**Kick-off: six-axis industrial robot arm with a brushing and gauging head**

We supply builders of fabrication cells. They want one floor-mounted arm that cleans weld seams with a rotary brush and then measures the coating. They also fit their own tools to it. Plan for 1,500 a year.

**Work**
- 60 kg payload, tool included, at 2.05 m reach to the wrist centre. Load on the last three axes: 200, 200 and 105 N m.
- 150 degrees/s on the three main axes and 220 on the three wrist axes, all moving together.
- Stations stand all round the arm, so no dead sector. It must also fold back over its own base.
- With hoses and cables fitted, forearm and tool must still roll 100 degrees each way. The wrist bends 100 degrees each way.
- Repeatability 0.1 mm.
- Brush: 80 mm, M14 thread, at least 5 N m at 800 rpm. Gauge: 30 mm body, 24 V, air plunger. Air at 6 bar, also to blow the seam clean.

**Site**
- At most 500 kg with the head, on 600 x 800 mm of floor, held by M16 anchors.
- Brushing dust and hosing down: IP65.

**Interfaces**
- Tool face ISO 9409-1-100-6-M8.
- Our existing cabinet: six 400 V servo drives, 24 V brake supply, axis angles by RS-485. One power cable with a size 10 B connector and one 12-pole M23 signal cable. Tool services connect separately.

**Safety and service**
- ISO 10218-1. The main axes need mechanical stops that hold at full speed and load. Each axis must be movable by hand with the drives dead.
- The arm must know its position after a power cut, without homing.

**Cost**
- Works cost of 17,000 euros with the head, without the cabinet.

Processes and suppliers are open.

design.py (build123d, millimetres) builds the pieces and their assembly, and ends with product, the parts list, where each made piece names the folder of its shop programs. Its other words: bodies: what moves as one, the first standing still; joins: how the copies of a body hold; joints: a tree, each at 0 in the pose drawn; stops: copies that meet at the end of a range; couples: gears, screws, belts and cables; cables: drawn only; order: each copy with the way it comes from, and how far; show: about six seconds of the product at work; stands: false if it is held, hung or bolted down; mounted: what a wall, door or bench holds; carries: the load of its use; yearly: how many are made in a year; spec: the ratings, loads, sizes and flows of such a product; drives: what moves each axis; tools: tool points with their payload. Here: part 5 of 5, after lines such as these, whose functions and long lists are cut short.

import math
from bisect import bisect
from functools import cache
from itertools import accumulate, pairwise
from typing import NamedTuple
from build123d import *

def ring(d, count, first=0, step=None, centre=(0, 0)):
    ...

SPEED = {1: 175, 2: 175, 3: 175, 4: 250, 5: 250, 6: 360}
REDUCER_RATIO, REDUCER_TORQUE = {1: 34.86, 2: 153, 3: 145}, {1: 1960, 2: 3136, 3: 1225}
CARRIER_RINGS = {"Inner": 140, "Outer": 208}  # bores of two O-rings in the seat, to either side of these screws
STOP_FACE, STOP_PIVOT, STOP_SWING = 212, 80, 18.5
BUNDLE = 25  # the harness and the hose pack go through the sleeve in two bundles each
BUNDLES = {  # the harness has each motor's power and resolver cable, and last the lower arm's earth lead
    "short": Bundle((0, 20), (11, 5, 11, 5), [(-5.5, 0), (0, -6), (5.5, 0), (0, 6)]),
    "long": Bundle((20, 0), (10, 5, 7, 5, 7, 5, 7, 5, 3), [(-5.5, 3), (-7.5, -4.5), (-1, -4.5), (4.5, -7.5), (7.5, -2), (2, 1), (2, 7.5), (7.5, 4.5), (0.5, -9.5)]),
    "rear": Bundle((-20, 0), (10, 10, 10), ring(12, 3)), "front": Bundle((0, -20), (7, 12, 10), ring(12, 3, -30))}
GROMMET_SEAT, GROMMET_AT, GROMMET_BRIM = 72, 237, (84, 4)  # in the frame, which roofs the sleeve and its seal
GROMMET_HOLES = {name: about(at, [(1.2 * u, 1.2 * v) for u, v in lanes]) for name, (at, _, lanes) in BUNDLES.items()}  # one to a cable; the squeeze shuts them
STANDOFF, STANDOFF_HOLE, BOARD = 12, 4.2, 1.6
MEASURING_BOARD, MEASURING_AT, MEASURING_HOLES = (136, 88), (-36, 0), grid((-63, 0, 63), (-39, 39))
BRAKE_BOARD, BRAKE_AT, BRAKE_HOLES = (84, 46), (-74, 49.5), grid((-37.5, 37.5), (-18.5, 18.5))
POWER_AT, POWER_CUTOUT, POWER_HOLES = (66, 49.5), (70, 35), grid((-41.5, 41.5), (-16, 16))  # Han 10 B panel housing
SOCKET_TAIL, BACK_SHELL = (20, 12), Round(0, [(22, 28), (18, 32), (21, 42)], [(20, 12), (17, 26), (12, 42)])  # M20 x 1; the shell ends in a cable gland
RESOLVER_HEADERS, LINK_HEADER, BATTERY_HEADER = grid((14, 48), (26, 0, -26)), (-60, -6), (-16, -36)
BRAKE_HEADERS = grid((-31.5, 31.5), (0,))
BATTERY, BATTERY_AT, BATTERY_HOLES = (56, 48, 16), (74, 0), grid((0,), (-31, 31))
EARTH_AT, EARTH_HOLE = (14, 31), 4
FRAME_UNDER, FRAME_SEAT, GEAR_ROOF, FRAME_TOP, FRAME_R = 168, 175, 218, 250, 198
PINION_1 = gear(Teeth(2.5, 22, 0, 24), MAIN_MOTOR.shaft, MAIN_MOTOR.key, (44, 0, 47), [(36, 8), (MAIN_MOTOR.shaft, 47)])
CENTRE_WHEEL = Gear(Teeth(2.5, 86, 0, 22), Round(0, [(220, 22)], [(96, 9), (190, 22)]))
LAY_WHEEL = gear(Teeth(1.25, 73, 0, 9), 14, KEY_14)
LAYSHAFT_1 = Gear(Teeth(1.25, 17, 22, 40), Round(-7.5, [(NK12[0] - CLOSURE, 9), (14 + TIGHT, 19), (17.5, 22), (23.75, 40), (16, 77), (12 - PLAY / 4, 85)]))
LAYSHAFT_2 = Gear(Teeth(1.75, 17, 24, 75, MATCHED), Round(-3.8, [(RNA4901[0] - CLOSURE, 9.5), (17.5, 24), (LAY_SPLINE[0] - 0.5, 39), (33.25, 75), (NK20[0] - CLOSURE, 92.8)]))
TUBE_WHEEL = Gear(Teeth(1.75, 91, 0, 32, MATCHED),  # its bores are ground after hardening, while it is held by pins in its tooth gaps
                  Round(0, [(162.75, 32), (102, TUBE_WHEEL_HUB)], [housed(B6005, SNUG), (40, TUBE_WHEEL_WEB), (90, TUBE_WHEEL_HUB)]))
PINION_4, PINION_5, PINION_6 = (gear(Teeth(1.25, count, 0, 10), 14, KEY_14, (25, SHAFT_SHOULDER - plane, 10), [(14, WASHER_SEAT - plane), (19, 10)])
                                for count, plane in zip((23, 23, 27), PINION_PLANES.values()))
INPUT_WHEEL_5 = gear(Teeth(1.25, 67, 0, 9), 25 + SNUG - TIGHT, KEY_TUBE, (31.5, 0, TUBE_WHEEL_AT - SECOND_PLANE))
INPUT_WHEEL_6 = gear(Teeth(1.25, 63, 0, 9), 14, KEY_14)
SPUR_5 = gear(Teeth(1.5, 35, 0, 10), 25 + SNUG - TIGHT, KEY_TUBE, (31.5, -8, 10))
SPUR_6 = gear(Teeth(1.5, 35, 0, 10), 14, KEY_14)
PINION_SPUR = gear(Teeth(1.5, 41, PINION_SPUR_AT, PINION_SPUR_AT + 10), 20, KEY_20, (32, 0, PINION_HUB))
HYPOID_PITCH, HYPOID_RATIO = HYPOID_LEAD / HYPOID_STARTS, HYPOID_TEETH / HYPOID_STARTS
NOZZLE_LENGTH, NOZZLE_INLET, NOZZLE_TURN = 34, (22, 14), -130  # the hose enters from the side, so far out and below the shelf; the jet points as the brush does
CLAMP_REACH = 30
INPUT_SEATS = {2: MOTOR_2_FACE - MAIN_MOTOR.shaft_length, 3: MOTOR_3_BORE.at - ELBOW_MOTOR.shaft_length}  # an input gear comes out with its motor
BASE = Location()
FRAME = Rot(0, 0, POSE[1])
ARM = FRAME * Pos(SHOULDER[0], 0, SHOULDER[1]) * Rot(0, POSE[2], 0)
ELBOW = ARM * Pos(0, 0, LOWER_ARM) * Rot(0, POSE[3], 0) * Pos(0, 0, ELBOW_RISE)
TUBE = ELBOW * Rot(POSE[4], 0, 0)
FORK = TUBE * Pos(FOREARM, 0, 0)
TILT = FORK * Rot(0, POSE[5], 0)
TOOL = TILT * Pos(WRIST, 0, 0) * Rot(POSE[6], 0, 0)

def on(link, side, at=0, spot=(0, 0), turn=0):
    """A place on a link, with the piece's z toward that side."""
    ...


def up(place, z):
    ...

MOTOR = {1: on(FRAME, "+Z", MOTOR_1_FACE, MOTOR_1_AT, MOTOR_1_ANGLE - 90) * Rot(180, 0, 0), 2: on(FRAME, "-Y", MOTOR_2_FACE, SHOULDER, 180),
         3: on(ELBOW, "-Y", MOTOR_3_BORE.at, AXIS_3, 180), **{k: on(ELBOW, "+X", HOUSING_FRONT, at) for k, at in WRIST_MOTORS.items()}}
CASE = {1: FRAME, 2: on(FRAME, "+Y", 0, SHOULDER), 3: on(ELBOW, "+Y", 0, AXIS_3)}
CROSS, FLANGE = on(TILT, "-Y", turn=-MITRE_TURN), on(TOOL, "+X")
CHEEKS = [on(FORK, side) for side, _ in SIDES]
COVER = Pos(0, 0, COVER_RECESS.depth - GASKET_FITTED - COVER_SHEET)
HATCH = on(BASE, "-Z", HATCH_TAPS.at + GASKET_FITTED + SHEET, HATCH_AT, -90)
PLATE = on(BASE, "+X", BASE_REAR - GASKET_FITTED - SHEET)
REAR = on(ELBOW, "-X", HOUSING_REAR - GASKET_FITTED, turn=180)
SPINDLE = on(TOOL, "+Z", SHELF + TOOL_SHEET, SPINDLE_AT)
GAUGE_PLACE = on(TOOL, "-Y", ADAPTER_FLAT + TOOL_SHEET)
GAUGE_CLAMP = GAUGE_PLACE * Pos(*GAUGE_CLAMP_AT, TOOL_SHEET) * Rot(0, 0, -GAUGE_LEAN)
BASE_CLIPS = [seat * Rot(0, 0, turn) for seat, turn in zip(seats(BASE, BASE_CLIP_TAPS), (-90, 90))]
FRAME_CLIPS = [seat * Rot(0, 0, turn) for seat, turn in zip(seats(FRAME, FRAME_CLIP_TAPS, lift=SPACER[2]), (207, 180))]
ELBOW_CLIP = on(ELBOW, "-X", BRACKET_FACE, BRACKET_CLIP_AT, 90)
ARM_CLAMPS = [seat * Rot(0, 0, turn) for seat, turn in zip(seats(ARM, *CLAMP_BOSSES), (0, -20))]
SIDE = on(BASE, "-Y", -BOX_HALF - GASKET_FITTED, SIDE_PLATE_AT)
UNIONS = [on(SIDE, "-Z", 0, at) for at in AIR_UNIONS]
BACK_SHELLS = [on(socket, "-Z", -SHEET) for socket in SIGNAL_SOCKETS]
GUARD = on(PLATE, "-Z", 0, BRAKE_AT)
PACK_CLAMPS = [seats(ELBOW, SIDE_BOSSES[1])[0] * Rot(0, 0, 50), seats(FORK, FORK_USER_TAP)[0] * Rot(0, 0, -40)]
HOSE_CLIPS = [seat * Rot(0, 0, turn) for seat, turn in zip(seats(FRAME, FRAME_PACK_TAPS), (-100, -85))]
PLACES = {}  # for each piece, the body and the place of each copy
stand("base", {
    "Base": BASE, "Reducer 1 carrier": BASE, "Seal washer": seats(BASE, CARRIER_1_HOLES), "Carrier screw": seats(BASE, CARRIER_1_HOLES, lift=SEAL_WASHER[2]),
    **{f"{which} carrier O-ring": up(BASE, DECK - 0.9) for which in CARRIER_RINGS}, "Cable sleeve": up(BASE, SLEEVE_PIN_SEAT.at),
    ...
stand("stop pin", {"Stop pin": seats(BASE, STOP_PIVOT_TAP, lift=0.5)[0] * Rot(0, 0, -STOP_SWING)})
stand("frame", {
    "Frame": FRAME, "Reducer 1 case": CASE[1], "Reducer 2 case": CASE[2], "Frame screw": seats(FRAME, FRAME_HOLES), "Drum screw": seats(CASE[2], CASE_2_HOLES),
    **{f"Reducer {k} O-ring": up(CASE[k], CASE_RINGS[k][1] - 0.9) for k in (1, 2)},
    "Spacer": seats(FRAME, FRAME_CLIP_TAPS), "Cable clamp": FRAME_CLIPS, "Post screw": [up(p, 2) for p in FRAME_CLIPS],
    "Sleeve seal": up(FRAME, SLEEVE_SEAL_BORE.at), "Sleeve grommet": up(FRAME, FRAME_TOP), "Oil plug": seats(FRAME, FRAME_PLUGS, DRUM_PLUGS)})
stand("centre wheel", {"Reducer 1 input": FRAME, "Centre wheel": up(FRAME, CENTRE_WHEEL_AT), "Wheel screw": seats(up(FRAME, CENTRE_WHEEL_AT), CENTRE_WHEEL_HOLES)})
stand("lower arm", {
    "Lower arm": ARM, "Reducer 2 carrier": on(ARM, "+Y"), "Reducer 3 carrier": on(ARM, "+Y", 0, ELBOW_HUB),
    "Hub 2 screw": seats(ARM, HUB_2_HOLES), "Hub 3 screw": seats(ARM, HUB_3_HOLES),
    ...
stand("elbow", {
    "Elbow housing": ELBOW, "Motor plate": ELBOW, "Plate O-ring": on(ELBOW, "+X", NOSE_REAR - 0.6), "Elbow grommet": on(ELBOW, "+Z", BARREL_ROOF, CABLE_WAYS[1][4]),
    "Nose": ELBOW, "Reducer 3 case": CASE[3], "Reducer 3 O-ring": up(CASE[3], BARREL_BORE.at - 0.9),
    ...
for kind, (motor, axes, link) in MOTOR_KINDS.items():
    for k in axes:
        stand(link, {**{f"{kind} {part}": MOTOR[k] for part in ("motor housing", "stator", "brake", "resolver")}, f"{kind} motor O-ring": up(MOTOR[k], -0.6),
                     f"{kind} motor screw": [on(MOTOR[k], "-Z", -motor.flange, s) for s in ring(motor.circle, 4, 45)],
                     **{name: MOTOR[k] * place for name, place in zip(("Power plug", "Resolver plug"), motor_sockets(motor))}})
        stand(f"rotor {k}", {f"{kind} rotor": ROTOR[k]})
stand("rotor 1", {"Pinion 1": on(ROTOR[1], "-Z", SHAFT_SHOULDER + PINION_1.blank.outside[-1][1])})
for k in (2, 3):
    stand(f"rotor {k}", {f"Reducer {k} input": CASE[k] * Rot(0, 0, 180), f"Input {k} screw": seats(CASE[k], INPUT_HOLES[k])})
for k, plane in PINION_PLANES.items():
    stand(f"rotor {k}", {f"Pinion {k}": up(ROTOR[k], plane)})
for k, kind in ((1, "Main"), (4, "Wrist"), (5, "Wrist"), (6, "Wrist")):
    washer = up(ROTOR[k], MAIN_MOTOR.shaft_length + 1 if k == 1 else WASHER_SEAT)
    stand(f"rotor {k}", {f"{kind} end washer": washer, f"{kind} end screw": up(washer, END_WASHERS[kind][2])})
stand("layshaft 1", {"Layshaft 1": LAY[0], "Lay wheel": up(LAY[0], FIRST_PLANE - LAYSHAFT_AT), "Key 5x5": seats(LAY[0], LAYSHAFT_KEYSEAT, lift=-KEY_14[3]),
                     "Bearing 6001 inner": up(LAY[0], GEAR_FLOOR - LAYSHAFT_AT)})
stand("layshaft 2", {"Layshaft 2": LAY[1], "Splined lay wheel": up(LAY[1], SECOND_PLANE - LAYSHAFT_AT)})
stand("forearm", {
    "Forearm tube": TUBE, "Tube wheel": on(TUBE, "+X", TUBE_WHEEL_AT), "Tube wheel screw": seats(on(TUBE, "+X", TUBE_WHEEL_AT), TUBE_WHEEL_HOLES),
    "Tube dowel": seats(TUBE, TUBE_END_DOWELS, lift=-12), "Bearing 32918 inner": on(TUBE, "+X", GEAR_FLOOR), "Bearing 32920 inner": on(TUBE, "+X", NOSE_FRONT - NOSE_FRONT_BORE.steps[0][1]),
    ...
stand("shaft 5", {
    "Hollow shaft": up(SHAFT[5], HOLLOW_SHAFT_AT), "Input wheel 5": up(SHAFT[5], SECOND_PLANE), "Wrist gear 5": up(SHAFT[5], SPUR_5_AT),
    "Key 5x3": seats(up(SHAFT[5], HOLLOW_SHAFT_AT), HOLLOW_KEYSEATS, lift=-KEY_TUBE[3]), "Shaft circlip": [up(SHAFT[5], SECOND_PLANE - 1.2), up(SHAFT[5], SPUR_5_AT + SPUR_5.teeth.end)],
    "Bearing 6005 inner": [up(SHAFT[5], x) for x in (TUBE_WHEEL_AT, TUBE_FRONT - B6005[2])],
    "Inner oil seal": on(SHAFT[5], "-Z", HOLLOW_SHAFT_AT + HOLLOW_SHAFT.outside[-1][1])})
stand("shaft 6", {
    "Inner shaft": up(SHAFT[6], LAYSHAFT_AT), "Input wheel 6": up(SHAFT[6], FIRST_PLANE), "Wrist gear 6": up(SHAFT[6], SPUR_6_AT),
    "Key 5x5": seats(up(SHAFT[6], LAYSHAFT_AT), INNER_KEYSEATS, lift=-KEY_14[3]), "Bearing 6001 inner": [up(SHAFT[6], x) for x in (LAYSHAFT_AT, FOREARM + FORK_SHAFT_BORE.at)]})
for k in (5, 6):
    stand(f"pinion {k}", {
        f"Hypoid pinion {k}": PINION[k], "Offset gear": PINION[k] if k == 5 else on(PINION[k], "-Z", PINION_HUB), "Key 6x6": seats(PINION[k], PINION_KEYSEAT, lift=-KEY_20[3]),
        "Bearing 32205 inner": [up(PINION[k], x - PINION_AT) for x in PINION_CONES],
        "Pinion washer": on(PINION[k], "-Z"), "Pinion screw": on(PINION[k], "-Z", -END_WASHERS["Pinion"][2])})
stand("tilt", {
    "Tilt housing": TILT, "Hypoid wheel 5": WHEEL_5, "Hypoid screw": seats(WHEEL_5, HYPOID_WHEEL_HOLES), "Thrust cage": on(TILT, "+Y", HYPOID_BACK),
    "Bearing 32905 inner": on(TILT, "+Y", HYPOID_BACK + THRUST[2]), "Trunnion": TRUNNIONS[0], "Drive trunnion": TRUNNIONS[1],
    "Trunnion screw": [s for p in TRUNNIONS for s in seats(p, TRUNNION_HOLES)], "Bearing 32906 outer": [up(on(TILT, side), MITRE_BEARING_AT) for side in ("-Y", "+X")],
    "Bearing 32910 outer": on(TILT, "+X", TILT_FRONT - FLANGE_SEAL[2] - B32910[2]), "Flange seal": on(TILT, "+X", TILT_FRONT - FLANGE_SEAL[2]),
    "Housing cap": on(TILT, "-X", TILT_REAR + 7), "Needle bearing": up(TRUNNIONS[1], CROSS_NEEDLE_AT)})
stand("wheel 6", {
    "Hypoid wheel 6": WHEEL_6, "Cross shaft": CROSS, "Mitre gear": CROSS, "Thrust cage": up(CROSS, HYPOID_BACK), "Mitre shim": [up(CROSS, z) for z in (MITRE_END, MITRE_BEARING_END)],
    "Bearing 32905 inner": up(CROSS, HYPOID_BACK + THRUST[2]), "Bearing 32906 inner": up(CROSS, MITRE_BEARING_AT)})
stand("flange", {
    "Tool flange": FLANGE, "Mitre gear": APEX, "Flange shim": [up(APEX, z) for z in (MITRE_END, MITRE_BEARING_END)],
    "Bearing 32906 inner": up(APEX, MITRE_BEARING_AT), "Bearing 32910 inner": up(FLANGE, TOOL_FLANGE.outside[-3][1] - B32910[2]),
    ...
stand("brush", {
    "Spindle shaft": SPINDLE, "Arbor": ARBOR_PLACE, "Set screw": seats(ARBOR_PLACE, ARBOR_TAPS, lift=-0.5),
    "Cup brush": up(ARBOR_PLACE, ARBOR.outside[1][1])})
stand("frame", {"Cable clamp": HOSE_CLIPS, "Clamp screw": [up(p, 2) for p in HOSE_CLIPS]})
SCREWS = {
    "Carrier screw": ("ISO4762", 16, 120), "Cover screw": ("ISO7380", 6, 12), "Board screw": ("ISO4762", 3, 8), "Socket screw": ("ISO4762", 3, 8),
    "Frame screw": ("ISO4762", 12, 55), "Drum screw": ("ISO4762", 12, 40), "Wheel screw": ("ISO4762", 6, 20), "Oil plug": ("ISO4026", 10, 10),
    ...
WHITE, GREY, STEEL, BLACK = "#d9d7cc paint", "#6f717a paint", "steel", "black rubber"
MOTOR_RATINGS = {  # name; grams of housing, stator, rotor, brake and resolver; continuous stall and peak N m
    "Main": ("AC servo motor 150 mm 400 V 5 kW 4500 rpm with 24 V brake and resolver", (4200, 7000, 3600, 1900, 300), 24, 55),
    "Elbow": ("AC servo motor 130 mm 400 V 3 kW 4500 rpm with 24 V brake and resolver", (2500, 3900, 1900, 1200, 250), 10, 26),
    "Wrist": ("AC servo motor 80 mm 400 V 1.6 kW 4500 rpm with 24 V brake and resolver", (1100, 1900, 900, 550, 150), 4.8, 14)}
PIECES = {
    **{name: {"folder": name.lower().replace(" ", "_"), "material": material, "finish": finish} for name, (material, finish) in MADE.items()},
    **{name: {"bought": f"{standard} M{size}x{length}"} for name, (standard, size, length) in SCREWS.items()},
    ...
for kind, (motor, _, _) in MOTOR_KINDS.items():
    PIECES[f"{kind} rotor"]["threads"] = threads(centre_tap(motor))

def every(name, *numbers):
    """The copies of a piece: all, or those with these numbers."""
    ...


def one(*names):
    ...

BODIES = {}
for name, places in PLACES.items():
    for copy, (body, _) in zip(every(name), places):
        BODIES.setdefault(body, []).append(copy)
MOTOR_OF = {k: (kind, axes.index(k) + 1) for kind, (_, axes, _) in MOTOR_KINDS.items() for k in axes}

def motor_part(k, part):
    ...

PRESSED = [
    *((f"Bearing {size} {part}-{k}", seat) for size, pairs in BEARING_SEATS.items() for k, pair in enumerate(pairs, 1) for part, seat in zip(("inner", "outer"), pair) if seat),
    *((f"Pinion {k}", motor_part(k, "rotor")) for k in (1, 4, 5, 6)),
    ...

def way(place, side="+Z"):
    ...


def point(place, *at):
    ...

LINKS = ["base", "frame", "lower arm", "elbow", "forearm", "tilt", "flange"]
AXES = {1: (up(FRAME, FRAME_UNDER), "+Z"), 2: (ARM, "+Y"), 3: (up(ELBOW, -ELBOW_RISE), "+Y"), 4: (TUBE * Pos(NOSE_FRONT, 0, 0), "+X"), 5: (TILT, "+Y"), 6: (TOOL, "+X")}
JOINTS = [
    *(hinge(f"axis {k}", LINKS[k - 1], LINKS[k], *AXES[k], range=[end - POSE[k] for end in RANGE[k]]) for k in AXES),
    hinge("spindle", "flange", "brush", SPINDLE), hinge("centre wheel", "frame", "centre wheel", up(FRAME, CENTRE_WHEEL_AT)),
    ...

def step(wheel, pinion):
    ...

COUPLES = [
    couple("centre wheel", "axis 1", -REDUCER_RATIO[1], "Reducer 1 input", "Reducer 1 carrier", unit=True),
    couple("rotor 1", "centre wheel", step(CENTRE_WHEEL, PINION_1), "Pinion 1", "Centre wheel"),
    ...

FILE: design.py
RATIO = {1: REDUCER_RATIO[1] * step(CENTRE_WHEEL, PINION_1), 2: REDUCER_RATIO[2], 3: REDUCER_RATIO[3],
         4: step(TUBE_WHEEL, LAYSHAFT_2) * step(LAY_WHEEL, LAYSHAFT_1) * step(LAY_WHEEL, PINION_4),
         5: HYPOID_RATIO * step(PINION_SPUR, SPUR_5) * step(INPUT_WHEEL_5, PINION_5), 6: HYPOID_RATIO * step(PINION_SPUR, SPUR_6) * step(INPUT_WHEEL_6, PINION_6)}
EFFICIENCY = {1: 0.78, 2: 0.85, 3: 0.85, 4: 0.9, 5: 0.69, 6: 0.64}
GEAR_TORQUE = {4: (280, 775), 5: (240, 570), 6: (155, 420)}  # rated and peak, of the wrist's gears; the drives' current limits keep to them


def drive(k):
    rated, peak = (round(torque * RATIO[k] * EFFICIENCY[k]) for torque in MOTOR_RATINGS[MOTOR_OF[k][0]][2:])
    rated = min(rated, REDUCER_TORQUE.get(k, rated))
    rated, peak = map(min, (rated, peak), GEAR_TORQUE.get(k, (rated, peak)))
    return {"joint": f"axis {k}", "by": [motor_part(k, "stator"), motor_part(k, "rotor")], "rated": rated, "peak": peak, "speed": SPEED[k], "brake": True,
            **({"with": f"axis {k - 1}"} if k > 4 else {})}


# ---------------------------------------------------------------- order of assembly
def put(what, place=None, side="+Z", travel=80):
    names = [what] if isinstance(what, str) else what
    return {"put": [n if n[0] == "@" else one(n)[0] for n in names], **({"from": way(place, side), "travel": travel} if place is not None else {})}


def group(name, steps, place, side="+Z", travel=80):
    return [{"group": name, "steps": steps}, put("@" + name, place, side, travel)]


def singly(name, *numbers, travel=30):
    """Each copy along its own axis."""
    return [put(copy, PLACES[name][int(copy.rpartition("-")[2]) - 1][1], travel=travel) for copy in every(name, *numbers)]


def screw(name, *numbers, clear=5):
    return put(every(name, *numbers), PLACES[name][numbers[0] - 1 if numbers else 0][1], travel=SCREWS[name][2] + clear)


def swung_in(what, link, side, travel, aside, far=120):
    """Copies that come to their holes from the side."""
    return {"put": what, "path": [[travel * v for v in way(link, side)], [far * v for v in way(link, aside)]]}


def bearing(size, k=1):
    return [f"Bearing {size} inner-{k}", f"Bearing {size} outer-{k}"]


def reducer(k):
    return [put([f"Reducer {k} {part}" for part in ["case", "carrier"] + ["input"] * (k == 1)]), put(f"Reducer {k} O-ring", CASE[k], travel=120)]


def fit_motor(k):
    kind, n = MOTOR_OF[k]
    steps = [put([motor_part(k, part) for part in ("motor housing", "stator", "rotor", "brake", "resolver")]), put(motor_part(k, "motor O-ring"), MOTOR[k])]
    if k in INPUT_SEATS:
        steps += [put(f"Reducer {k} input", MOTOR[k]), screw(f"Input {k} screw", clear=40)]
    else:
        steps += [put(f"Pinion {k}", MOTOR[k]), *singly(f"{kind} end washer", n), screw(f"{kind} end screw", n, clear=20)]
    return [*group(f"motor {k}", steps, MOTOR[k], "-Z", 160), screw(f"{kind} motor screw", *range(4 * n - 3, 4 * n + 1)), *singly("Power plug", k), *singly("Resolver plug", k)]


def fit_pinion(k):
    n = k - 4
    steps = [put(f"Hypoid pinion {k}"), *(put(bearing(32205, 2 * n - rear), FORK, "-X", 100) for rear in (0, 1)), *singly("Key 6x6", n)]
    return [*group(f"pinion {k}", steps, FORK, "-X", 170), put(f"Pinion shim-{n}", FORK, "-X"), put(f"Pinion cap-{n}", FORK, "-X"),
            screw("Pinion cap screw", *range(6 * n - 5, 6 * n + 1), clear=45)]


def fit_offset_gear(n):
    return [put(f"Offset gear-{n}", FORK, "-X"), put(f"Pinion washer-{n}", FORK, "-X"), screw("Pinion screw", n)]


def close_cheek(n):
    side = CHEEKS[n - 1]
    return [put([f"Thrust cage-{n}", f"Thrust washer-{n}"], side), put(f"Mesh shim-{n}", side), put(bearing(32905, n), side), put(f"Cover shim-{n}", side),
            *group(f"cover {n}", [put(f"Wrist cover-{n}"), put(f"Cover O-ring-{n}", side, "-Z"), screw("Cover plug", n)], side), screw("Cheek screw", *range(8 * n - 7, 8 * n + 1))]


def through_cheek(name, back):
    """What goes on the flange's inner end is too wide for the fork's slot, and comes in by the open cheek."""
    return swung_in(one(name), TILT, "-X", back, "+Y")


TILT_STEPS = [
    put("Tilt housing"), put(bearing(32906, 2), TILT, "-X", 130),
    *group("flange", [put("Tool flange"), put("Flange seal", TILT, "-X", 110), put(bearing(32910), TILT, "-X", 110), put("Flange shim-2", TILT, "-X")], FLANGE, travel=120),
    put("Flange shim-1", TILT, "-X", 130), put("Housing cap", TILT, "-X")]
WRIST_STEPS = [
    put("Wrist fork"), *singly("Oil plug", 10, 11, 12, 13), *(put(f"Tilt seal-{n}", side) for n, side in enumerate(CHEEKS, 1)),
    *(put(every("Needle bearing", *pair), FORK, "-X", 130) for pair in ((2, 4), (1, 3))), *group("tilt housing", TILT_STEPS, TILT, "+X", 170),
    through_cheek("Mitre gear-2", 33), through_cheek("Flange nut", 10), screw("Flange screw", clear=50), put("Flange cap", FLANGE),
    *group("cross shaft", [put("Cross shaft"), put("Mitre gear-1", CROSS, "-Z", 120), put("Mitre shim-1", CROSS), put("Trunnion", CROSS), put(bearing(32906), CROSS),
                           put("Mitre shim-2", CROSS)], CROSS, travel=170), screw("Trunnion screw", *range(1, 13)),
    *group("drive trunnion", [put("Drive trunnion"), put("Needle bearing-5", CHEEKS[0])], CHEEKS[0]), screw("Trunnion screw", *range(13, 25)),
    *fit_pinion(5), *fit_pinion(6), put("Hypoid wheel 5", CHEEKS[0]), screw("Hypoid screw"), put("Hypoid wheel 6", CHEEKS[1]), *close_cheek(1), *close_cheek(2),
    *fit_offset_gear(2), *fit_offset_gear(1)]
LAYSHAFT_STEPS = [  # they go into the nose together, in mesh
    put("Layshaft 2"), put("Splined lay wheel", ELBOW, "-X"),
    *group("layshaft 1", [put("Layshaft 1"), *singly("Key 5x5", 1), put("Lay wheel", ELBOW, "-X")], ELBOW, "-X")]
UPPER_ARM_STEPS = [
    put("Nose"), put(every("Nose dowel"), ELBOW, "-X"), *singly("Oil plug", 8, 9), *singly("Eye bolt"), put(bearing(6001), ELBOW, "-X", 100),
    put("Front lay washer", ELBOW, "-X", 100), put("Needle bearing 20", ELBOW, "-X", 100), put(bearing(32920), ELBOW, "+X"), put("Tube seal", ELBOW, "+X"),
    *group("tube", [put("Forearm tube"), put(every("Wrist dowel"), TUBE, "+X"), put(every("Tube dowel"), TUBE, "-X"), put("Nose oil seal", TUBE, "-X"),
                    put("Wrist oil seal", TUBE, "+X")], TUBE, "+X", 120),
    put(bearing(32918), TUBE, "-X", 100), put("Tube shim", TUBE, "-X"), put("Tube wheel", TUBE, "-X"), screw("Tube wheel screw"),
    *group("hollow shaft", [put("Hollow shaft"), put(bearing(6005, 2), TUBE, "+X"), *singly("Key 5x3", 2), put("Wrist gear 5", TUBE, "+X"), put("Shaft circlip-2", TUBE, "+X"),
                            put("Inner oil seal", TUBE, "+X")], TUBE, "+X", 600),
    put(bearing(6005, 1), TUBE, "-X"), *singly("Key 5x3", 1), put("Input wheel 5", TUBE, "-X"), put("Shaft circlip-1", TUBE, "-X"),
    *group("inner shaft", [put("Inner shaft"), *singly("Key 5x5", 2), put("Input wheel 6", TUBE, "-X"), put(bearing(6001, 2), TUBE, "-X")], TUBE, "-X", 640),
    *singly("Key 5x5", 3), put("Wrist gear 6", TUBE, "+X"), put(bearing(6001, 3), TUBE, "+X"),  # the shaft's rear end stands on the press's anvil
    *group("wrist", WRIST_STEPS, FORK, "+X"), screw("Wrist screw", 3, 4, clear=80),
    swung_in(every("Wrist washer"), TUBE, "+X", 10, "-Z"), swung_in(every("Wrist screw", 1, 2), TUBE, "+X", 47, "-Z"),
    *group("layshafts", LAYSHAFT_STEPS, ELBOW, "-X"),
    *group("motor plate", [put("Motor plate"), put("Plate O-ring", ELBOW, "+X"), put(["Small lay washer", "Rear lay washer"], ELBOW, "+X"),
                           put(["Needle bearing 12", "Needle bearing 16"], ELBOW, "+X")], ELBOW, "-X"), screw("Plate screw"),
    *fit_motor(4), *fit_motor(5), *fit_motor(6)]
ORDER = [
    put("Base"), *singly("Toothed washer", 1), screw("Earth screw", 1), put("Sleeve pin", BASE),
    *group("sleeve", [put("Cable sleeve"), put("Sleeve O-ring", BASE, travel=190)], BASE, travel=120),
    *group("measuring unit", [put("Hatch"), put(every("Standoff", *range(1, 9)), HATCH, "-Z"), put(["Measuring board", "Battery"], HATCH),
                              screw("Board screw", *range(1, 9)), put("Hatch gasket", HATCH)], HATCH, "-Z"), screw("Cover screw", *range(13, 19)),
    put([f"{which} carrier O-ring" for which in CARRIER_RINGS], BASE, travel=180), *group("reducer 1", reducer(1), BASE, travel=200),
    put(every("Seal washer"), BASE), screw("Carrier screw"),
    put("Centre wheel", BASE), screw("Wheel screw"),
    *group("frame", [put("Frame"), put("Sleeve seal", FRAME, "-Z"), *singly("Oil plug", 1, 2, 3, 4, 5)], FRAME, travel=120), screw("Frame screw"),
    *singly("Buffer"), put("Stop pin", BASE, "+X"), *singly("Stop bush"), screw("Pivot screw"), *fit_motor(1),
    *group("reducer 2", reducer(2), FRAME, "-Y", 160), screw("Drum screw"), *fit_motor(2),
    *group("lower arm", [put("Lower arm"), *singly("Shoulder damper"), *singly("Elbow damper", 1), *(screw("Block screw", k, k + 1, clear=40) for k in (1, 3, 5))], FRAME, "-Y"),
    screw("Hub 2 screw"), *singly("Spacer"), *singly("Toothed washer", 2), screw("Earth screw", 2),
    *group("elbow", [put("Elbow housing"), *singly("Oil plug", 6, 7), *group("reducer 3", reducer(3), ELBOW, "-Y", 160), screw("Barrel screw"), *fit_motor(3),
                     *singly("Elbow damper", 2), screw("Block screw", 7, 8)], ELBOW, "+Y"), screw("Hub 3 screw"),
    *group("upper arm", UPPER_ARM_STEPS, ELBOW, "+X", 260),
    *(swung_in(every(name, *range(k, 9, 2)), ELBOW, "+X", 110, side) for name in ("Nose washer", "Nose screw") for k, side in ((1, "-Y"), (2, "+Y"))),
    # Here the cables go down the sleeve. They come threaded through its grommet and with their motor plugs; their lower ends are plugged in
    # under the hatch, with axis 1 at 90, and at the two plates. Then the clips and the elbow's grommet go round them
    swung_in(every("Sleeve grommet"), FRAME, "+Z", 30, "-Y", 260), swung_in(every("Elbow grommet"), ELBOW, "+Z", 60, "-X"),
    swung_in(every("Cable clamp", 1, 2), BASE, "+Z", 9, "-X", 200), swung_in(every("Clamp screw", 1, 2), BASE, "+Z", 18, "-X", 200),
    *singly("Cable clamp", 3, 4, 5, 6, 8, 9), screw("Post screw"), screw("Clamp screw", 3, 4), screw("Clamp screw", 9, 10),
    put("Base gasket", COVER, "-Z"), put("Base cover", COVER, "-Z"), screw("Cover screw", *range(1, 7)),
    *singly("Pack clamp"), *singly("Pack screw"),
    *group("connectors", [put("Connector plate"), put(every("Standoff", 9, 10, 11, 12), PLATE, "-Z"), put(every("Button boot"), PLATE, "-Z"),
                          put("Earth stud", PLATE, "-Z"), put("Earth nut", PLATE),
                          put(["Power socket", "Signal socket-1"], PLATE, "-Z"), screw("Socket screw", *range(1, 9)), put("Back shell-1", PLATE),
                          put("Button guard", GUARD), screw("Guard screw"), put("Brake board", PLATE),
                          screw("Board screw", 9, 10, 11, 12), put("Plate gasket", PLATE)], PLATE, "-Z"), screw("Cover screw", *range(7, 13)),
    *group("tool connectors", [put("Side plate"), put(every("Air union"), SIDE, "-Z"), put(every("Union nut"), SIDE), put(["Spindle socket", *every("Signal socket", 2, 3)], SIDE),
                               screw("Socket screw", *range(9, 21)), put(every("Back shell", 2, 3, 4), SIDE, "-Z"), put("Side gasket", SIDE, "-Z")], SIDE),
    screw("Cover screw", *range(19, 25)), put("Rear gasket", REAR), put("Rear cover", REAR), screw("Rear screw"),
    *group("bracket", [put("Harness bracket"), *singly("Cable clamp", 7), screw("Clamp screw", 7), *singly("Clamp nut")], ELBOW, "+X", 20), screw("Clamp screw", 5, 6),
    *group("adapter", [put("Tool adapter"), put("Tool dowel", FLANGE), put("Gauge arm", GAUGE_PLACE, "-Z"), screw("Spindle screw", 5, 6)], FLANGE),
    put("Tool bracket", FLANGE), screw("Tool screw"), *singly("Nozzle"), put(["Gearhead", "Spindle motor", "Spindle encoder", "Spindle shaft"], SPINDLE, travel=50),
    screw("Spindle screw", 1, 2, 3, 4), put("Arbor", SPINDLE, "-Z"), screw("Set screw"), put("Cup brush", SPINDLE, "-Z"),
    *group("gauge", [put("Gauge clamp"), put(["Gauge", "Gauge tip"], GAUGE_CLAMP, "+Y")], GAUGE_CLAMP, "+Y", 40), screw("Clamp screw", 8)]


# ---------------------------------------------------------------- cables and hoses
LINK_FRAMES = dict(zip(LINKS, (BASE, FRAME, ARM, ELBOW, TUBE, TILT, TOOL)))


def via(body, *spots):
    return [(body, (LINK_FRAMES[body] * Pos(*spot)).position, None) for spot in spots]


def plug(body, place, height, way_out=1):
    """A cable's end at a plug: it leaves it (1) or enters it (-1) along the plug's axis."""
    return [(body, up(place, height).position, place.z_axis.direction * way_out)]


def clipped(body, clamp, d, along=1):
    return [(body, (clamp * Pos(-CLAMP_REACH, 0, d / 2 + 2.5)).position, clamp.y_axis.direction * along)]


def headings(route):
    """The way that a route takes at each point: that of the circle through its neighbours."""
    chords = [b[1] - a[1] for a, b in pairwise(route)]
    pulls = [chord / chord.length ** 2 for chord in chords]
    return [given or (before + after).normalized() for (_, _, given), before, after in zip(route, pulls[:1] + pulls, pulls + pulls[-1:])]


def beside(route, aside, above):
    """The way of one cable in a bundle; aside is toward +y where the bundle starts."""
    side, lane = Vector(0, 1, 0), []
    for (body, at, _), heading in zip(route, headings(route)):
        side = (side - heading * side.dot(heading)).normalized()
        lane.append((body, at + side * aside + heading.cross(side) * above, heading))
    return lane


def cable(d, finish, *legs):
    route = [stop for leg in legs for stop in leg]
    return {"d": d, "finish": finish, "through": [[body, [round(v, 1) for v in at], [round(v, 3) for v in heading]]
                                                  for (body, at, _), heading in zip(route, headings(route))]}


def through_axis_1(name, lane, onward):
    """One cable's way from the box: round its bundle's slack loop, up the sleeve, through its own hole in the grommet, and onward."""
    at, (u, v) = BUNDLES[name].at, BUNDLES[name].lanes[lane]
    middle, hole, top = FRAME * Pos(*at), FRAME * Pos(*GROMMET_HOLES[name][lane]), FRAME_TOP + GROMMET_BRIM[1]
    below = beside(plug("frame", middle, GROMMET_AT, -1) + SLACK_LOOPS[name], v, u)[:0:-1]
    return [*((body, spot, -heading) for body, spot, heading in below), *plug("frame", hole, GROMMET_AT), *plug("frame", hole, top),
            *beside(plug("frame", middle, top) + onward, v, -u)[1:]]


def slack_loop(way, side, *tail):
    (x, y, z), *loop = way
    return plug("base", Pos(x, side * y), z, -1) + via("base", *((x, side * y, z) for x, y, z in loop), *tail)


# All four bundles turn with the frame at its grommet, hang free in the sleeve, and lie in loose loops under the base's deck. The twist of axis 1 spreads
# over 0.75 m and more: 240 degrees a metre at the ends of its range, in torsion cables and hoses that are made for 360
INNER_LOOP = [(-25, 9, 84), (-5, 18, 42), (24, 31, 31), (60, 58, 35), (73, 82, 33), (65, 137, 25), (10, 150, 22), (-14, 129, 26), (-23, 89, 33), (-28, 55, 33), (-77, 14, 30)]
OUTER_LOOP = [(3, 12, 83), (23, 12, 43), (47, 19, 30), (78, 44, 27), (92, 87, 27), (81, 150, 23), (18, 185, 25), (-33, 135, 22), (-40, 91, 26), (-56, 60, 32), (-84, 45, 34)]
SLACK_LOOPS = {
    "short": slack_loop(INNER_LOOP, 1, (-170, -18, 35)) + clipped("base", BASE_CLIPS[0], BUNDLE, -1) + via("base", (-264, -29, 44)),
    "long": slack_loop(OUTER_LOOP, 1, (-160, 37, 40)) + clipped("base", BASE_CLIPS[1], BUNDLE) + via("base", (-262, 32, 47)),
    "rear": slack_loop(INNER_LOOP, -1, (-134, -28, 34), (-179, -39, 45)), "front": slack_loop(OUTER_LOOP, -1, (-150, -61, 40))}
# The harness's long bundle is clipped beside both hubs of the lower arm, where no link sweeps, and under the nose
LONG_BUNDLE = [
    *via("frame", (20, -16, 284), (23, -57, 292)), *clipped("frame", FRAME_CLIPS[0], BUNDLE),
    *via("frame", (76, -182, 262), (106, -268, 276)), *via("lower arm", (-58, -302, -138), (-32, -268, -20), (-12, -224, 90)), *clipped("lower arm", ARM_CLAMPS[0], BUNDLE),
    *via("lower arm", (2, -223, 208), (23, -236, 368), (19, -238, 476), (-12, -236, 559), (-38, -232, 623), (-36, -228, 696)), *clipped("lower arm", ARM_CLAMPS[1], BUNDLE),
    *via("lower arm", (36, -254, 848), (116, -282, 858), (192, -246, 859)), *via("elbow", (228, -146, -158)), *clipped("elbow", ELBOW_CLIP, BUNDLE, -1),
    *via("elbow", (235, 44, -145), (187, 77, -168), (128, 85, -195), (67, 85, -246), (4, 85, -265), (-75, 78, -253), (-94, 71, -190), (-80, 64, -136), (-68, 62, -94), (-67, 65, -69))]
SHORT_BUNDLE = [*via("frame", (2, 39, 288), (3, 54, 294)), *clipped("frame", FRAME_CLIPS[1], BUNDLE, -1),
                *via("frame", (15, 181, 287), (12, 218, 350), (6, 236, 420))]
BRANCHES = {  # bundle, its way as far as the motor's two cables follow it, the power cable's lane, and their ways on
    1: ("short", SHORT_BUNDLE, 0, [(-14, 242, 484)], [(0, 228, 480), (-16, 202, 522)]),
    2: ("short", SHORT_BUNDLE, 2, [(-10, 300, 488), (12, 367, 512)], [(4, 300, 462), (25, 368, 474)]),
    3: ("long", LONG_BUNDLE[:-5], 0, [(-73, 114, -233), (-134, 151, -193), (-144, 203, -163)], [(-62, 107, -257), (-113, 153, -229), (-140, 208, -202)]),
    4: ("long", LONG_BUNDLE, 2, [(-79, 80, -27), (-107, 52, 9)], [(-77, 73, -20), (-81, 61, 22), (-97, 40, 49)]),
    5: ("long", LONG_BUNDLE, 4, [(-90, 47, -27), (-113, 6, -12), (-112, -35, -30)], [(-85, 69, -26), (-79, 64, 1), (-86, 9, 5), (-97, -19, -7)]),
    6: ("long", LONG_BUNDLE, 6, [(-72, 62, -16), (-91, 37, 13), (-120, 21, 11), (-133, 31, -28), (-115, 43, -41)], [(-68, 72, -28), (-57, 61, 19), (-84, 43, 44), (-111, 42, 13), (-84, 48, -12)])}
MEASURING, BRAKE = up(HATCH * Pos(*MEASURING_AT), STANDOFF + BOARD), up(PLATE * Pos(*BRAKE_AT), STANDOFF + BOARD)
HEADER = 8  # height of a board's plug
SERVICE_LOOPS = {1: [(-288, -47, 98), (-333, -46, 54)], 2: [(-288, -29, 114), (-329, -54, 73)],
                 3: [(-315, -21, 110), (-333, 8, 73)], 4: [(-288, 17, 106), (-326, 41, 82)],
                 5: [(-299, 14, 107), (-320, 38, 74)], 6: [(-314, 33, 105), (-307, 54, 74)]}


def pole(y, z):
    """A group of poles on the back of the power socket."""
    return plug("base", PLATE * Pos(*POWER_AT) * Pos(y, z), 14)


def motor_cables(k):
    """The resolver's cable hangs in a loop, so that the hatch lifts clear with its board."""
    name, bundle, lane, power, signal = BRANCHES[k]
    body, header = bundle[-1][0], MEASURING * Pos(*RESOLVER_HEADERS[k - 1])
    d, lanes = BUNDLES[name].sizes[lane], [through_axis_1(name, n, bundle) for n in (lane, lane + 1)]
    return [cable(d, BLACK, pole(11.5 * k - 41, 8), lanes[0], via(body, *power), plug(body, PLACES["Power plug"][k - 1][1], 30, -1)),
            cable(5, BLACK, plug("base", header, HEADER), via("base", *SERVICE_LOOPS[k]), lanes[1], via(body, *signal), plug(body, PLACES["Resolver plug"][k - 1][1], 30, -1))]


LINK_GLAND, *GLANDS = (plug("base", shell, BACK_SHELL.outside[-1][1]) for shell in BACK_SHELLS)

BASE_LEADS = [
    cable(7, "grey rubber", LINK_GLAND, via("base", (-321, -23, 70), (-312, -64, 95), (-291, -87, 111)),
          plug("base", MEASURING * Pos(*LINK_HEADER), HEADER, -1)),
    *(cable(1.6, colour, plug("base", on(HATCH, "-X", BATTERY_AT[0] - BATTERY[0] / 2, (s - 14, 16.5)), 0),
            via("base", *(tuple((HATCH * Pos(*spot)).position) for spot in ((31, s - 28, 27), (-1, s - 42, 34), (-39, s - 39, 38)))),
            plug("base", MEASURING * Pos(*BATTERY_HEADER) * Pos(0, s), HEADER, -1)) for s, colour in ((-1, "red rubber"), (1, BLACK))),
    *(cable(5, "blue rubber", pole(y, -10), via("base", (-385 + rise, (POWER_AT[0] + y + BRAKE_AT[0] + header[0]) / 2, z)), plug("base", BRAKE * Pos(*header), HEADER, -1))
      for y, rise, z, header in zip((14, 4), (75, 48), (32, 44), BRAKE_HEADERS)),
    cable(3, "green rubber", pole(26, -12), via("base", (-356, 54, 34)), plug("base", PLATE * Pos(*EARTH_AT), 10, -1))]
BASE_EARTH, ARM_EARTH = (place for _, place in PLACES["Earth screw"])
BONDS = [cable(3, "green rubber", pole(31, -4), via("base", (-340, 90, 54)), plug("base", BASE_EARTH, 6, -1)),
         cable(3, "green rubber", plug("base", BASE_EARTH, 6), via("base", (-304, 55, 55), (-285, 41, 55)), through_axis_1("long", -1, LONG_BUNDLE[:7]),
               via("lower arm", (-12, -227, 65), (-15, -168, 109)), plug("lower arm", ARM_EARTH, 6, -1))]

# The hose pack: up the outside of the lower arm, then in a sleeve over the elbow to the wrist. Its sideways bow over the nose is the slack for axis 4
# The ranges are those of the bare arm; with this pack fitted, the controller keeps axes 4 and 6 within about 120 of zero
PACK_CLIMB = via("lower arm", (-137, -208, 172), (-107, -222, 272), (-68, -236, 376), (-38, -246, 464), (-50, -256, 548), (-108, -232, 606), (-172, -180, 630), (-206, -120, 655))
PACK_TIES = {"lower arm": ARM * Plane((-206, -68, 700), z_dir=(1, 6, 8)).location, "elbow": ELBOW * Plane((477, -15, 113), z_dir=(12, 2, -4)).location}
PACK_SLEEVE = [*plug("lower arm", PACK_TIES["lower arm"], -4), *via("lower arm", (-190, -18, 780)), *via("elbow", (-172, 62, -200), (-165, 116, -65), (-122, 130, 42)),
               *clipped("elbow", PACK_CLAMPS[0], 37, -1), *via("elbow", (30, 108, 174), (151, 48, 187), (292, -4, 170), (392, -22, 141)), *plug("elbow", PACK_TIES["elbow"], 0),
               *via("forearm", (587, -54, 65), (696, -12, 98)), *clipped("forearm", PACK_CLAMPS[1], 37), *via("forearm", (782, 72, 101))]
PACK_SLACK = via("forearm", (816, 155, 64), (862, 173, 8), (922, 158, -2), (955, 161, 6))
# Its two halves come out of the middle of axis 1 and over the frame's foot to their clips; nothing of it hangs beside the base
PACK_LOOPS = {"rear": [*via("frame", (-20, -13, 285), (-20, -56, 304), (-12, -131, 282), (17, -185, 254), (-6, -238, 232)), *clipped("frame", HOSE_CLIPS[0], BUNDLE, -1),
                       *via("frame", (-75, -242, 254), (-104, -220, 335), (-112, -192, 422), (-84, -180, 505))],
              "front": [*via("frame", (-1, -33, 286), (9, -74, 303), (28, -135, 284), (37, -189, 258), (67, -234, 233)), *clipped("frame", HOSE_CLIPS[1], BUNDLE),
                        *via("frame", (157, -247, 269), (145, -256, 353), (85, -253, 435), (36, -229, 517))]}
GAUGE_FOOT = on(PLACES["Gauge"][0][1], "+X", 15, (0, 20))


def pack_line(finish, start, in_box, half, k, lane, to_tool, end):
    """Line k of the three in a half of the pack, which takes this lane in the pack's sleeve."""
    upper, spread = PACK_CLIMB + PACK_SLEEVE + PACK_SLACK, [1.5 * v for v in PACK_LANES[lane]]
    return cable(BUNDLES[half].sizes[k], finish, start, via("base", *in_box), through_axis_1(half, k, PACK_LOOPS[half]), beside(upper, *spread)[:len(PACK_CLIMB)],
                 beside(upper, *PACK_LANES[lane])[len(PACK_CLIMB):], via("flange", *to_tool), end)


def cable_tie(route, k, r, d=3, finish="black plastic"):
    """A tie round a bundle, at point k of its way."""
    body, place = route[k][0], Plane(route[k][1], z_dir=headings(route)[k]).location
    return cable(d, finish, *(plug(body, on(place * Rot(0, 0, angle), "+Y", 0, (r, 0)), 0) for angle in range(0, 361, 90)))


PACK_LANES = ring(23, 6)
NOZZLE_INLETS = [on(place, "+X", NOZZLE_INLET[0], (0, NOZZLE_INLET[1])) for _, place in PLACES["Nozzle"]]
HOSE_PACK = [
    pack_line("#c8442c rubber", plug("base", UNIONS[2], 18), [(-285, -92, 42), (-254, -61, 50)], "rear", 0, 1,
              [(-72, 125, -151), (-7, 89, -111)], plug("flange", NOZZLE_INLETS[0], 0, -1)),
    pack_line("#c8442c rubber", plug("base", UNIONS[0], 18), [(-251, -102, 36), (-206, -54, 38)], "front", 2, 3,
              [(-64, 110, -133), (8, 117, -100)], plug("flange", NOZZLE_INLETS[1], 0, -1)),
    pack_line(BLACK, GLANDS[0], [(-254, -69, 61), (-241, -65, 56)], "front", 1, 2,
              [(-57, 108, -104), (6, 86, -67), (55, 107, 27), (104, 97, 91)], plug("flange", on(SPINDLE, "+Y", 41, (0, 172)), 0, -1)),
    pack_line(BLACK, GLANDS[1], [(-287, -73, 72), (-235, -54, 67)], "rear", 2, 0,
              [(-49, 120, -101), (0, 103, -60), (45, 108, 60), (100, 98, 132)], plug("flange", on(SPINDLE, "+Y", 41, (0, 207)), 0, -1)),
    pack_line("#8d9a94 rubber", GLANDS[2], [(-241, -82, 70), (-212, -65, 63)], "front", 0, 4,
              [(-61, 81, -106), (0, 79, -55), (24, 81, 39), (48, 80, 125), (98, 76, 165), (123, 57, 198)], plug("flange", GAUGE_FOOT, 0, -1)),
    pack_line("#1f2c38 rubber", plug("base", UNIONS[1], 18), [(-266, -94, 43), (-236, -61, 41)], "rear", 1, 5,
              [(-61, 91, -102), (-13, 92, -44), (-12, 80, 50), (-2, 48, 125)], plug("flange", on(PLACES["Gauge"][0][1], "-Z"), 24, -1))]
# The harness is sleeved from the lower arm's first clip to the nose, and has a guard hose over that where the pack rubs on it
SLEEVES = [cable(36, BLACK, PACK_SLEEVE), cable(BUNDLE - 1, BLACK, beside(LONG_BUNDLE, 0, 0)[8:21]), cable(33, BLACK, beside(LONG_BUNDLE, 0, 0)[9:12])]
TIES = [*(cable_tie(PACK_SLEEVE, k, 19, 5, "white plastic") for k in (0, 10)), cable_tie(PACK_CLIMB, 0, 24), cable_tie(PACK_LOOPS["front"], -3, 13),
        *(cable(5, "yellow plastic", via("flange", (18, 100, -106), (30, 100, -162), *tail)) for tail in ([(24, 100, -244)], [(30, 106, -230), (38, 106, -270)]))]  # the ends of the tie at the tool
CABLES = [*(c for k in MOTOR for c in motor_cables(k)), *BASE_LEADS, *BONDS, *HOSE_PACK, *SLEEVES, *TIES]

product = {
    "name": "Six-axis industrial robot arm, 60 kg, 2.05 m, with a brushing head",
    "yearly": 1500,
    "pieces": PIECES,
    "bodies": BODIES,
    "joins": [[*one(a, b), "press"] for a, b in PRESSED] + [[boot, "Connector plate-1", "snap"] for boot in every("Button boot")] + [["Gauge-1", "Gauge clamp-1", "clamp"]],
    "joints": JOINTS,
    "couples": COUPLES,
    "stops": [{"joint": "stop pin", "at": at, "between": ["Stop pin-1", buffer]} for at, buffer in zip((2 * STOP_SWING, 0), every("Buffer"))],
    "drives": [*map(drive, AXES), {"joint": "spindle", "by": ["Gearhead-1", "Spindle shaft-1"], "rated": 6.8, "peak": 20, "speed": 6000, "brake": False}],
    "tools": [{"on": "Tool flange-1", "at": point(TOOL), "payload_kg": 60}],
    # Rails, all from the controller's cabinet. Its stop button drops two contactors in series: the drives go dead and the brakes close.
    #   400 V three-phase from six drives, by the power socket: motors 1 and 2 30 A peak on 4 x 2.5 mm2, motor 3 16 A on 4 x 1.5, motors 4 to 6 10 A on 4 x 0.75
    #   24 V 5 A brake output, through both contactors, the cabinet's brake relay and the power socket to the brake board, and by a diode to each brake: one pair in
    #   each motor's power cable, clamped at 33 V so that the brake drops fast. The pairs go on unbroken to the board, in the two blue leads from the socket's back
    #   24 V hand release, fused at 4 A and not through the contactors, on two poles of its own in the power socket: each of the board's six guarded buttons puts it
    #   straight on one brake, with the drives dead (ISO 10218-1, 5.13). Without mains, a 24 V battery is plugged onto these poles and the brakes' return
    #   24 V 0.3 A, by the signal socket: the measuring board, which reads each resolver on a cable of three pairs. With the cabinet off it pulses them
    #   from the 3.6 V battery, and counts on
    #   Each motor's thermistor: a pair in its power cable, all six in series, by two poles of the power socket to the cabinet's trip (24 of its 31 poles are used)
    #   Earth: from the power socket to the plate's stud and to the base's screw, from there to the lower arm's screw on 2.5 mm2, and a core to each motor
    #   Hose pack, from the side plate: 230 V 12 A peak from the spindle's drive, its encoder 5 V, the gauge 24 V 0.1 A, air at 6 bar to the nozzles and
    #   the gauge's plunger. Fuses and air valves are in the cabinet
    "cables": CABLES,
    "order": ORDER,
    "show": [{"move": {"axis 1": -35, "axis 2": 38, "axis 3": -38}, "seconds": 1.3},
             {"move": {"axis 1": 20, "spindle": 2160}, "seconds": 1.7, "steady": True},
             {"move": {"axis 2": 15, "axis 3": -35, "axis 4": 144, "axis 5": 96, "axis 6": -144}, "seconds": 1.2},
             {"move": {"axis 2": 42, "axis 3": -12, "axis 4": 54, "axis 5": -30, "axis 6": 36}, "seconds": 1.2},
             {"move": {"axis 1": -20, "spindle": 4320}, "seconds": 1.2, "steady": True},
             {"move": {f"axis {k}": 0 for k in AXES}, "seconds": 1}],
    "carries": [{"on": ["Tool flange-1"], "newtons": 600}],
    "stands": False,
    "mounted": ["Base-1"],
    "spec": {"grams": 438000, "mates": [["Tool flange-1", "PCD 100"]],
             "loads": [{"joint": f"axis {k}", "newton_metres": torque} for k, torque in ((4, 200), (5, 200), (6, 105))],
             # Only the fittings' passages: the hoses between them are among the cables
             "flows": [{"of": "air", "bar": 6, "in": point(union, 0, 0, -13), "out": point(union, 0, 0, 17), "bore": 5} for union in UNIONS]
             + [{"of": "air", "bar": 6, "in": point(inlet, 0, 0, -1), "out": point(place, 0, 0, NOZZLE_LENGTH - 1), "bore": 3}
                for inlet, (_, place) in zip(NOZZLE_INLETS, PLACES["Nozzle"])]},
}
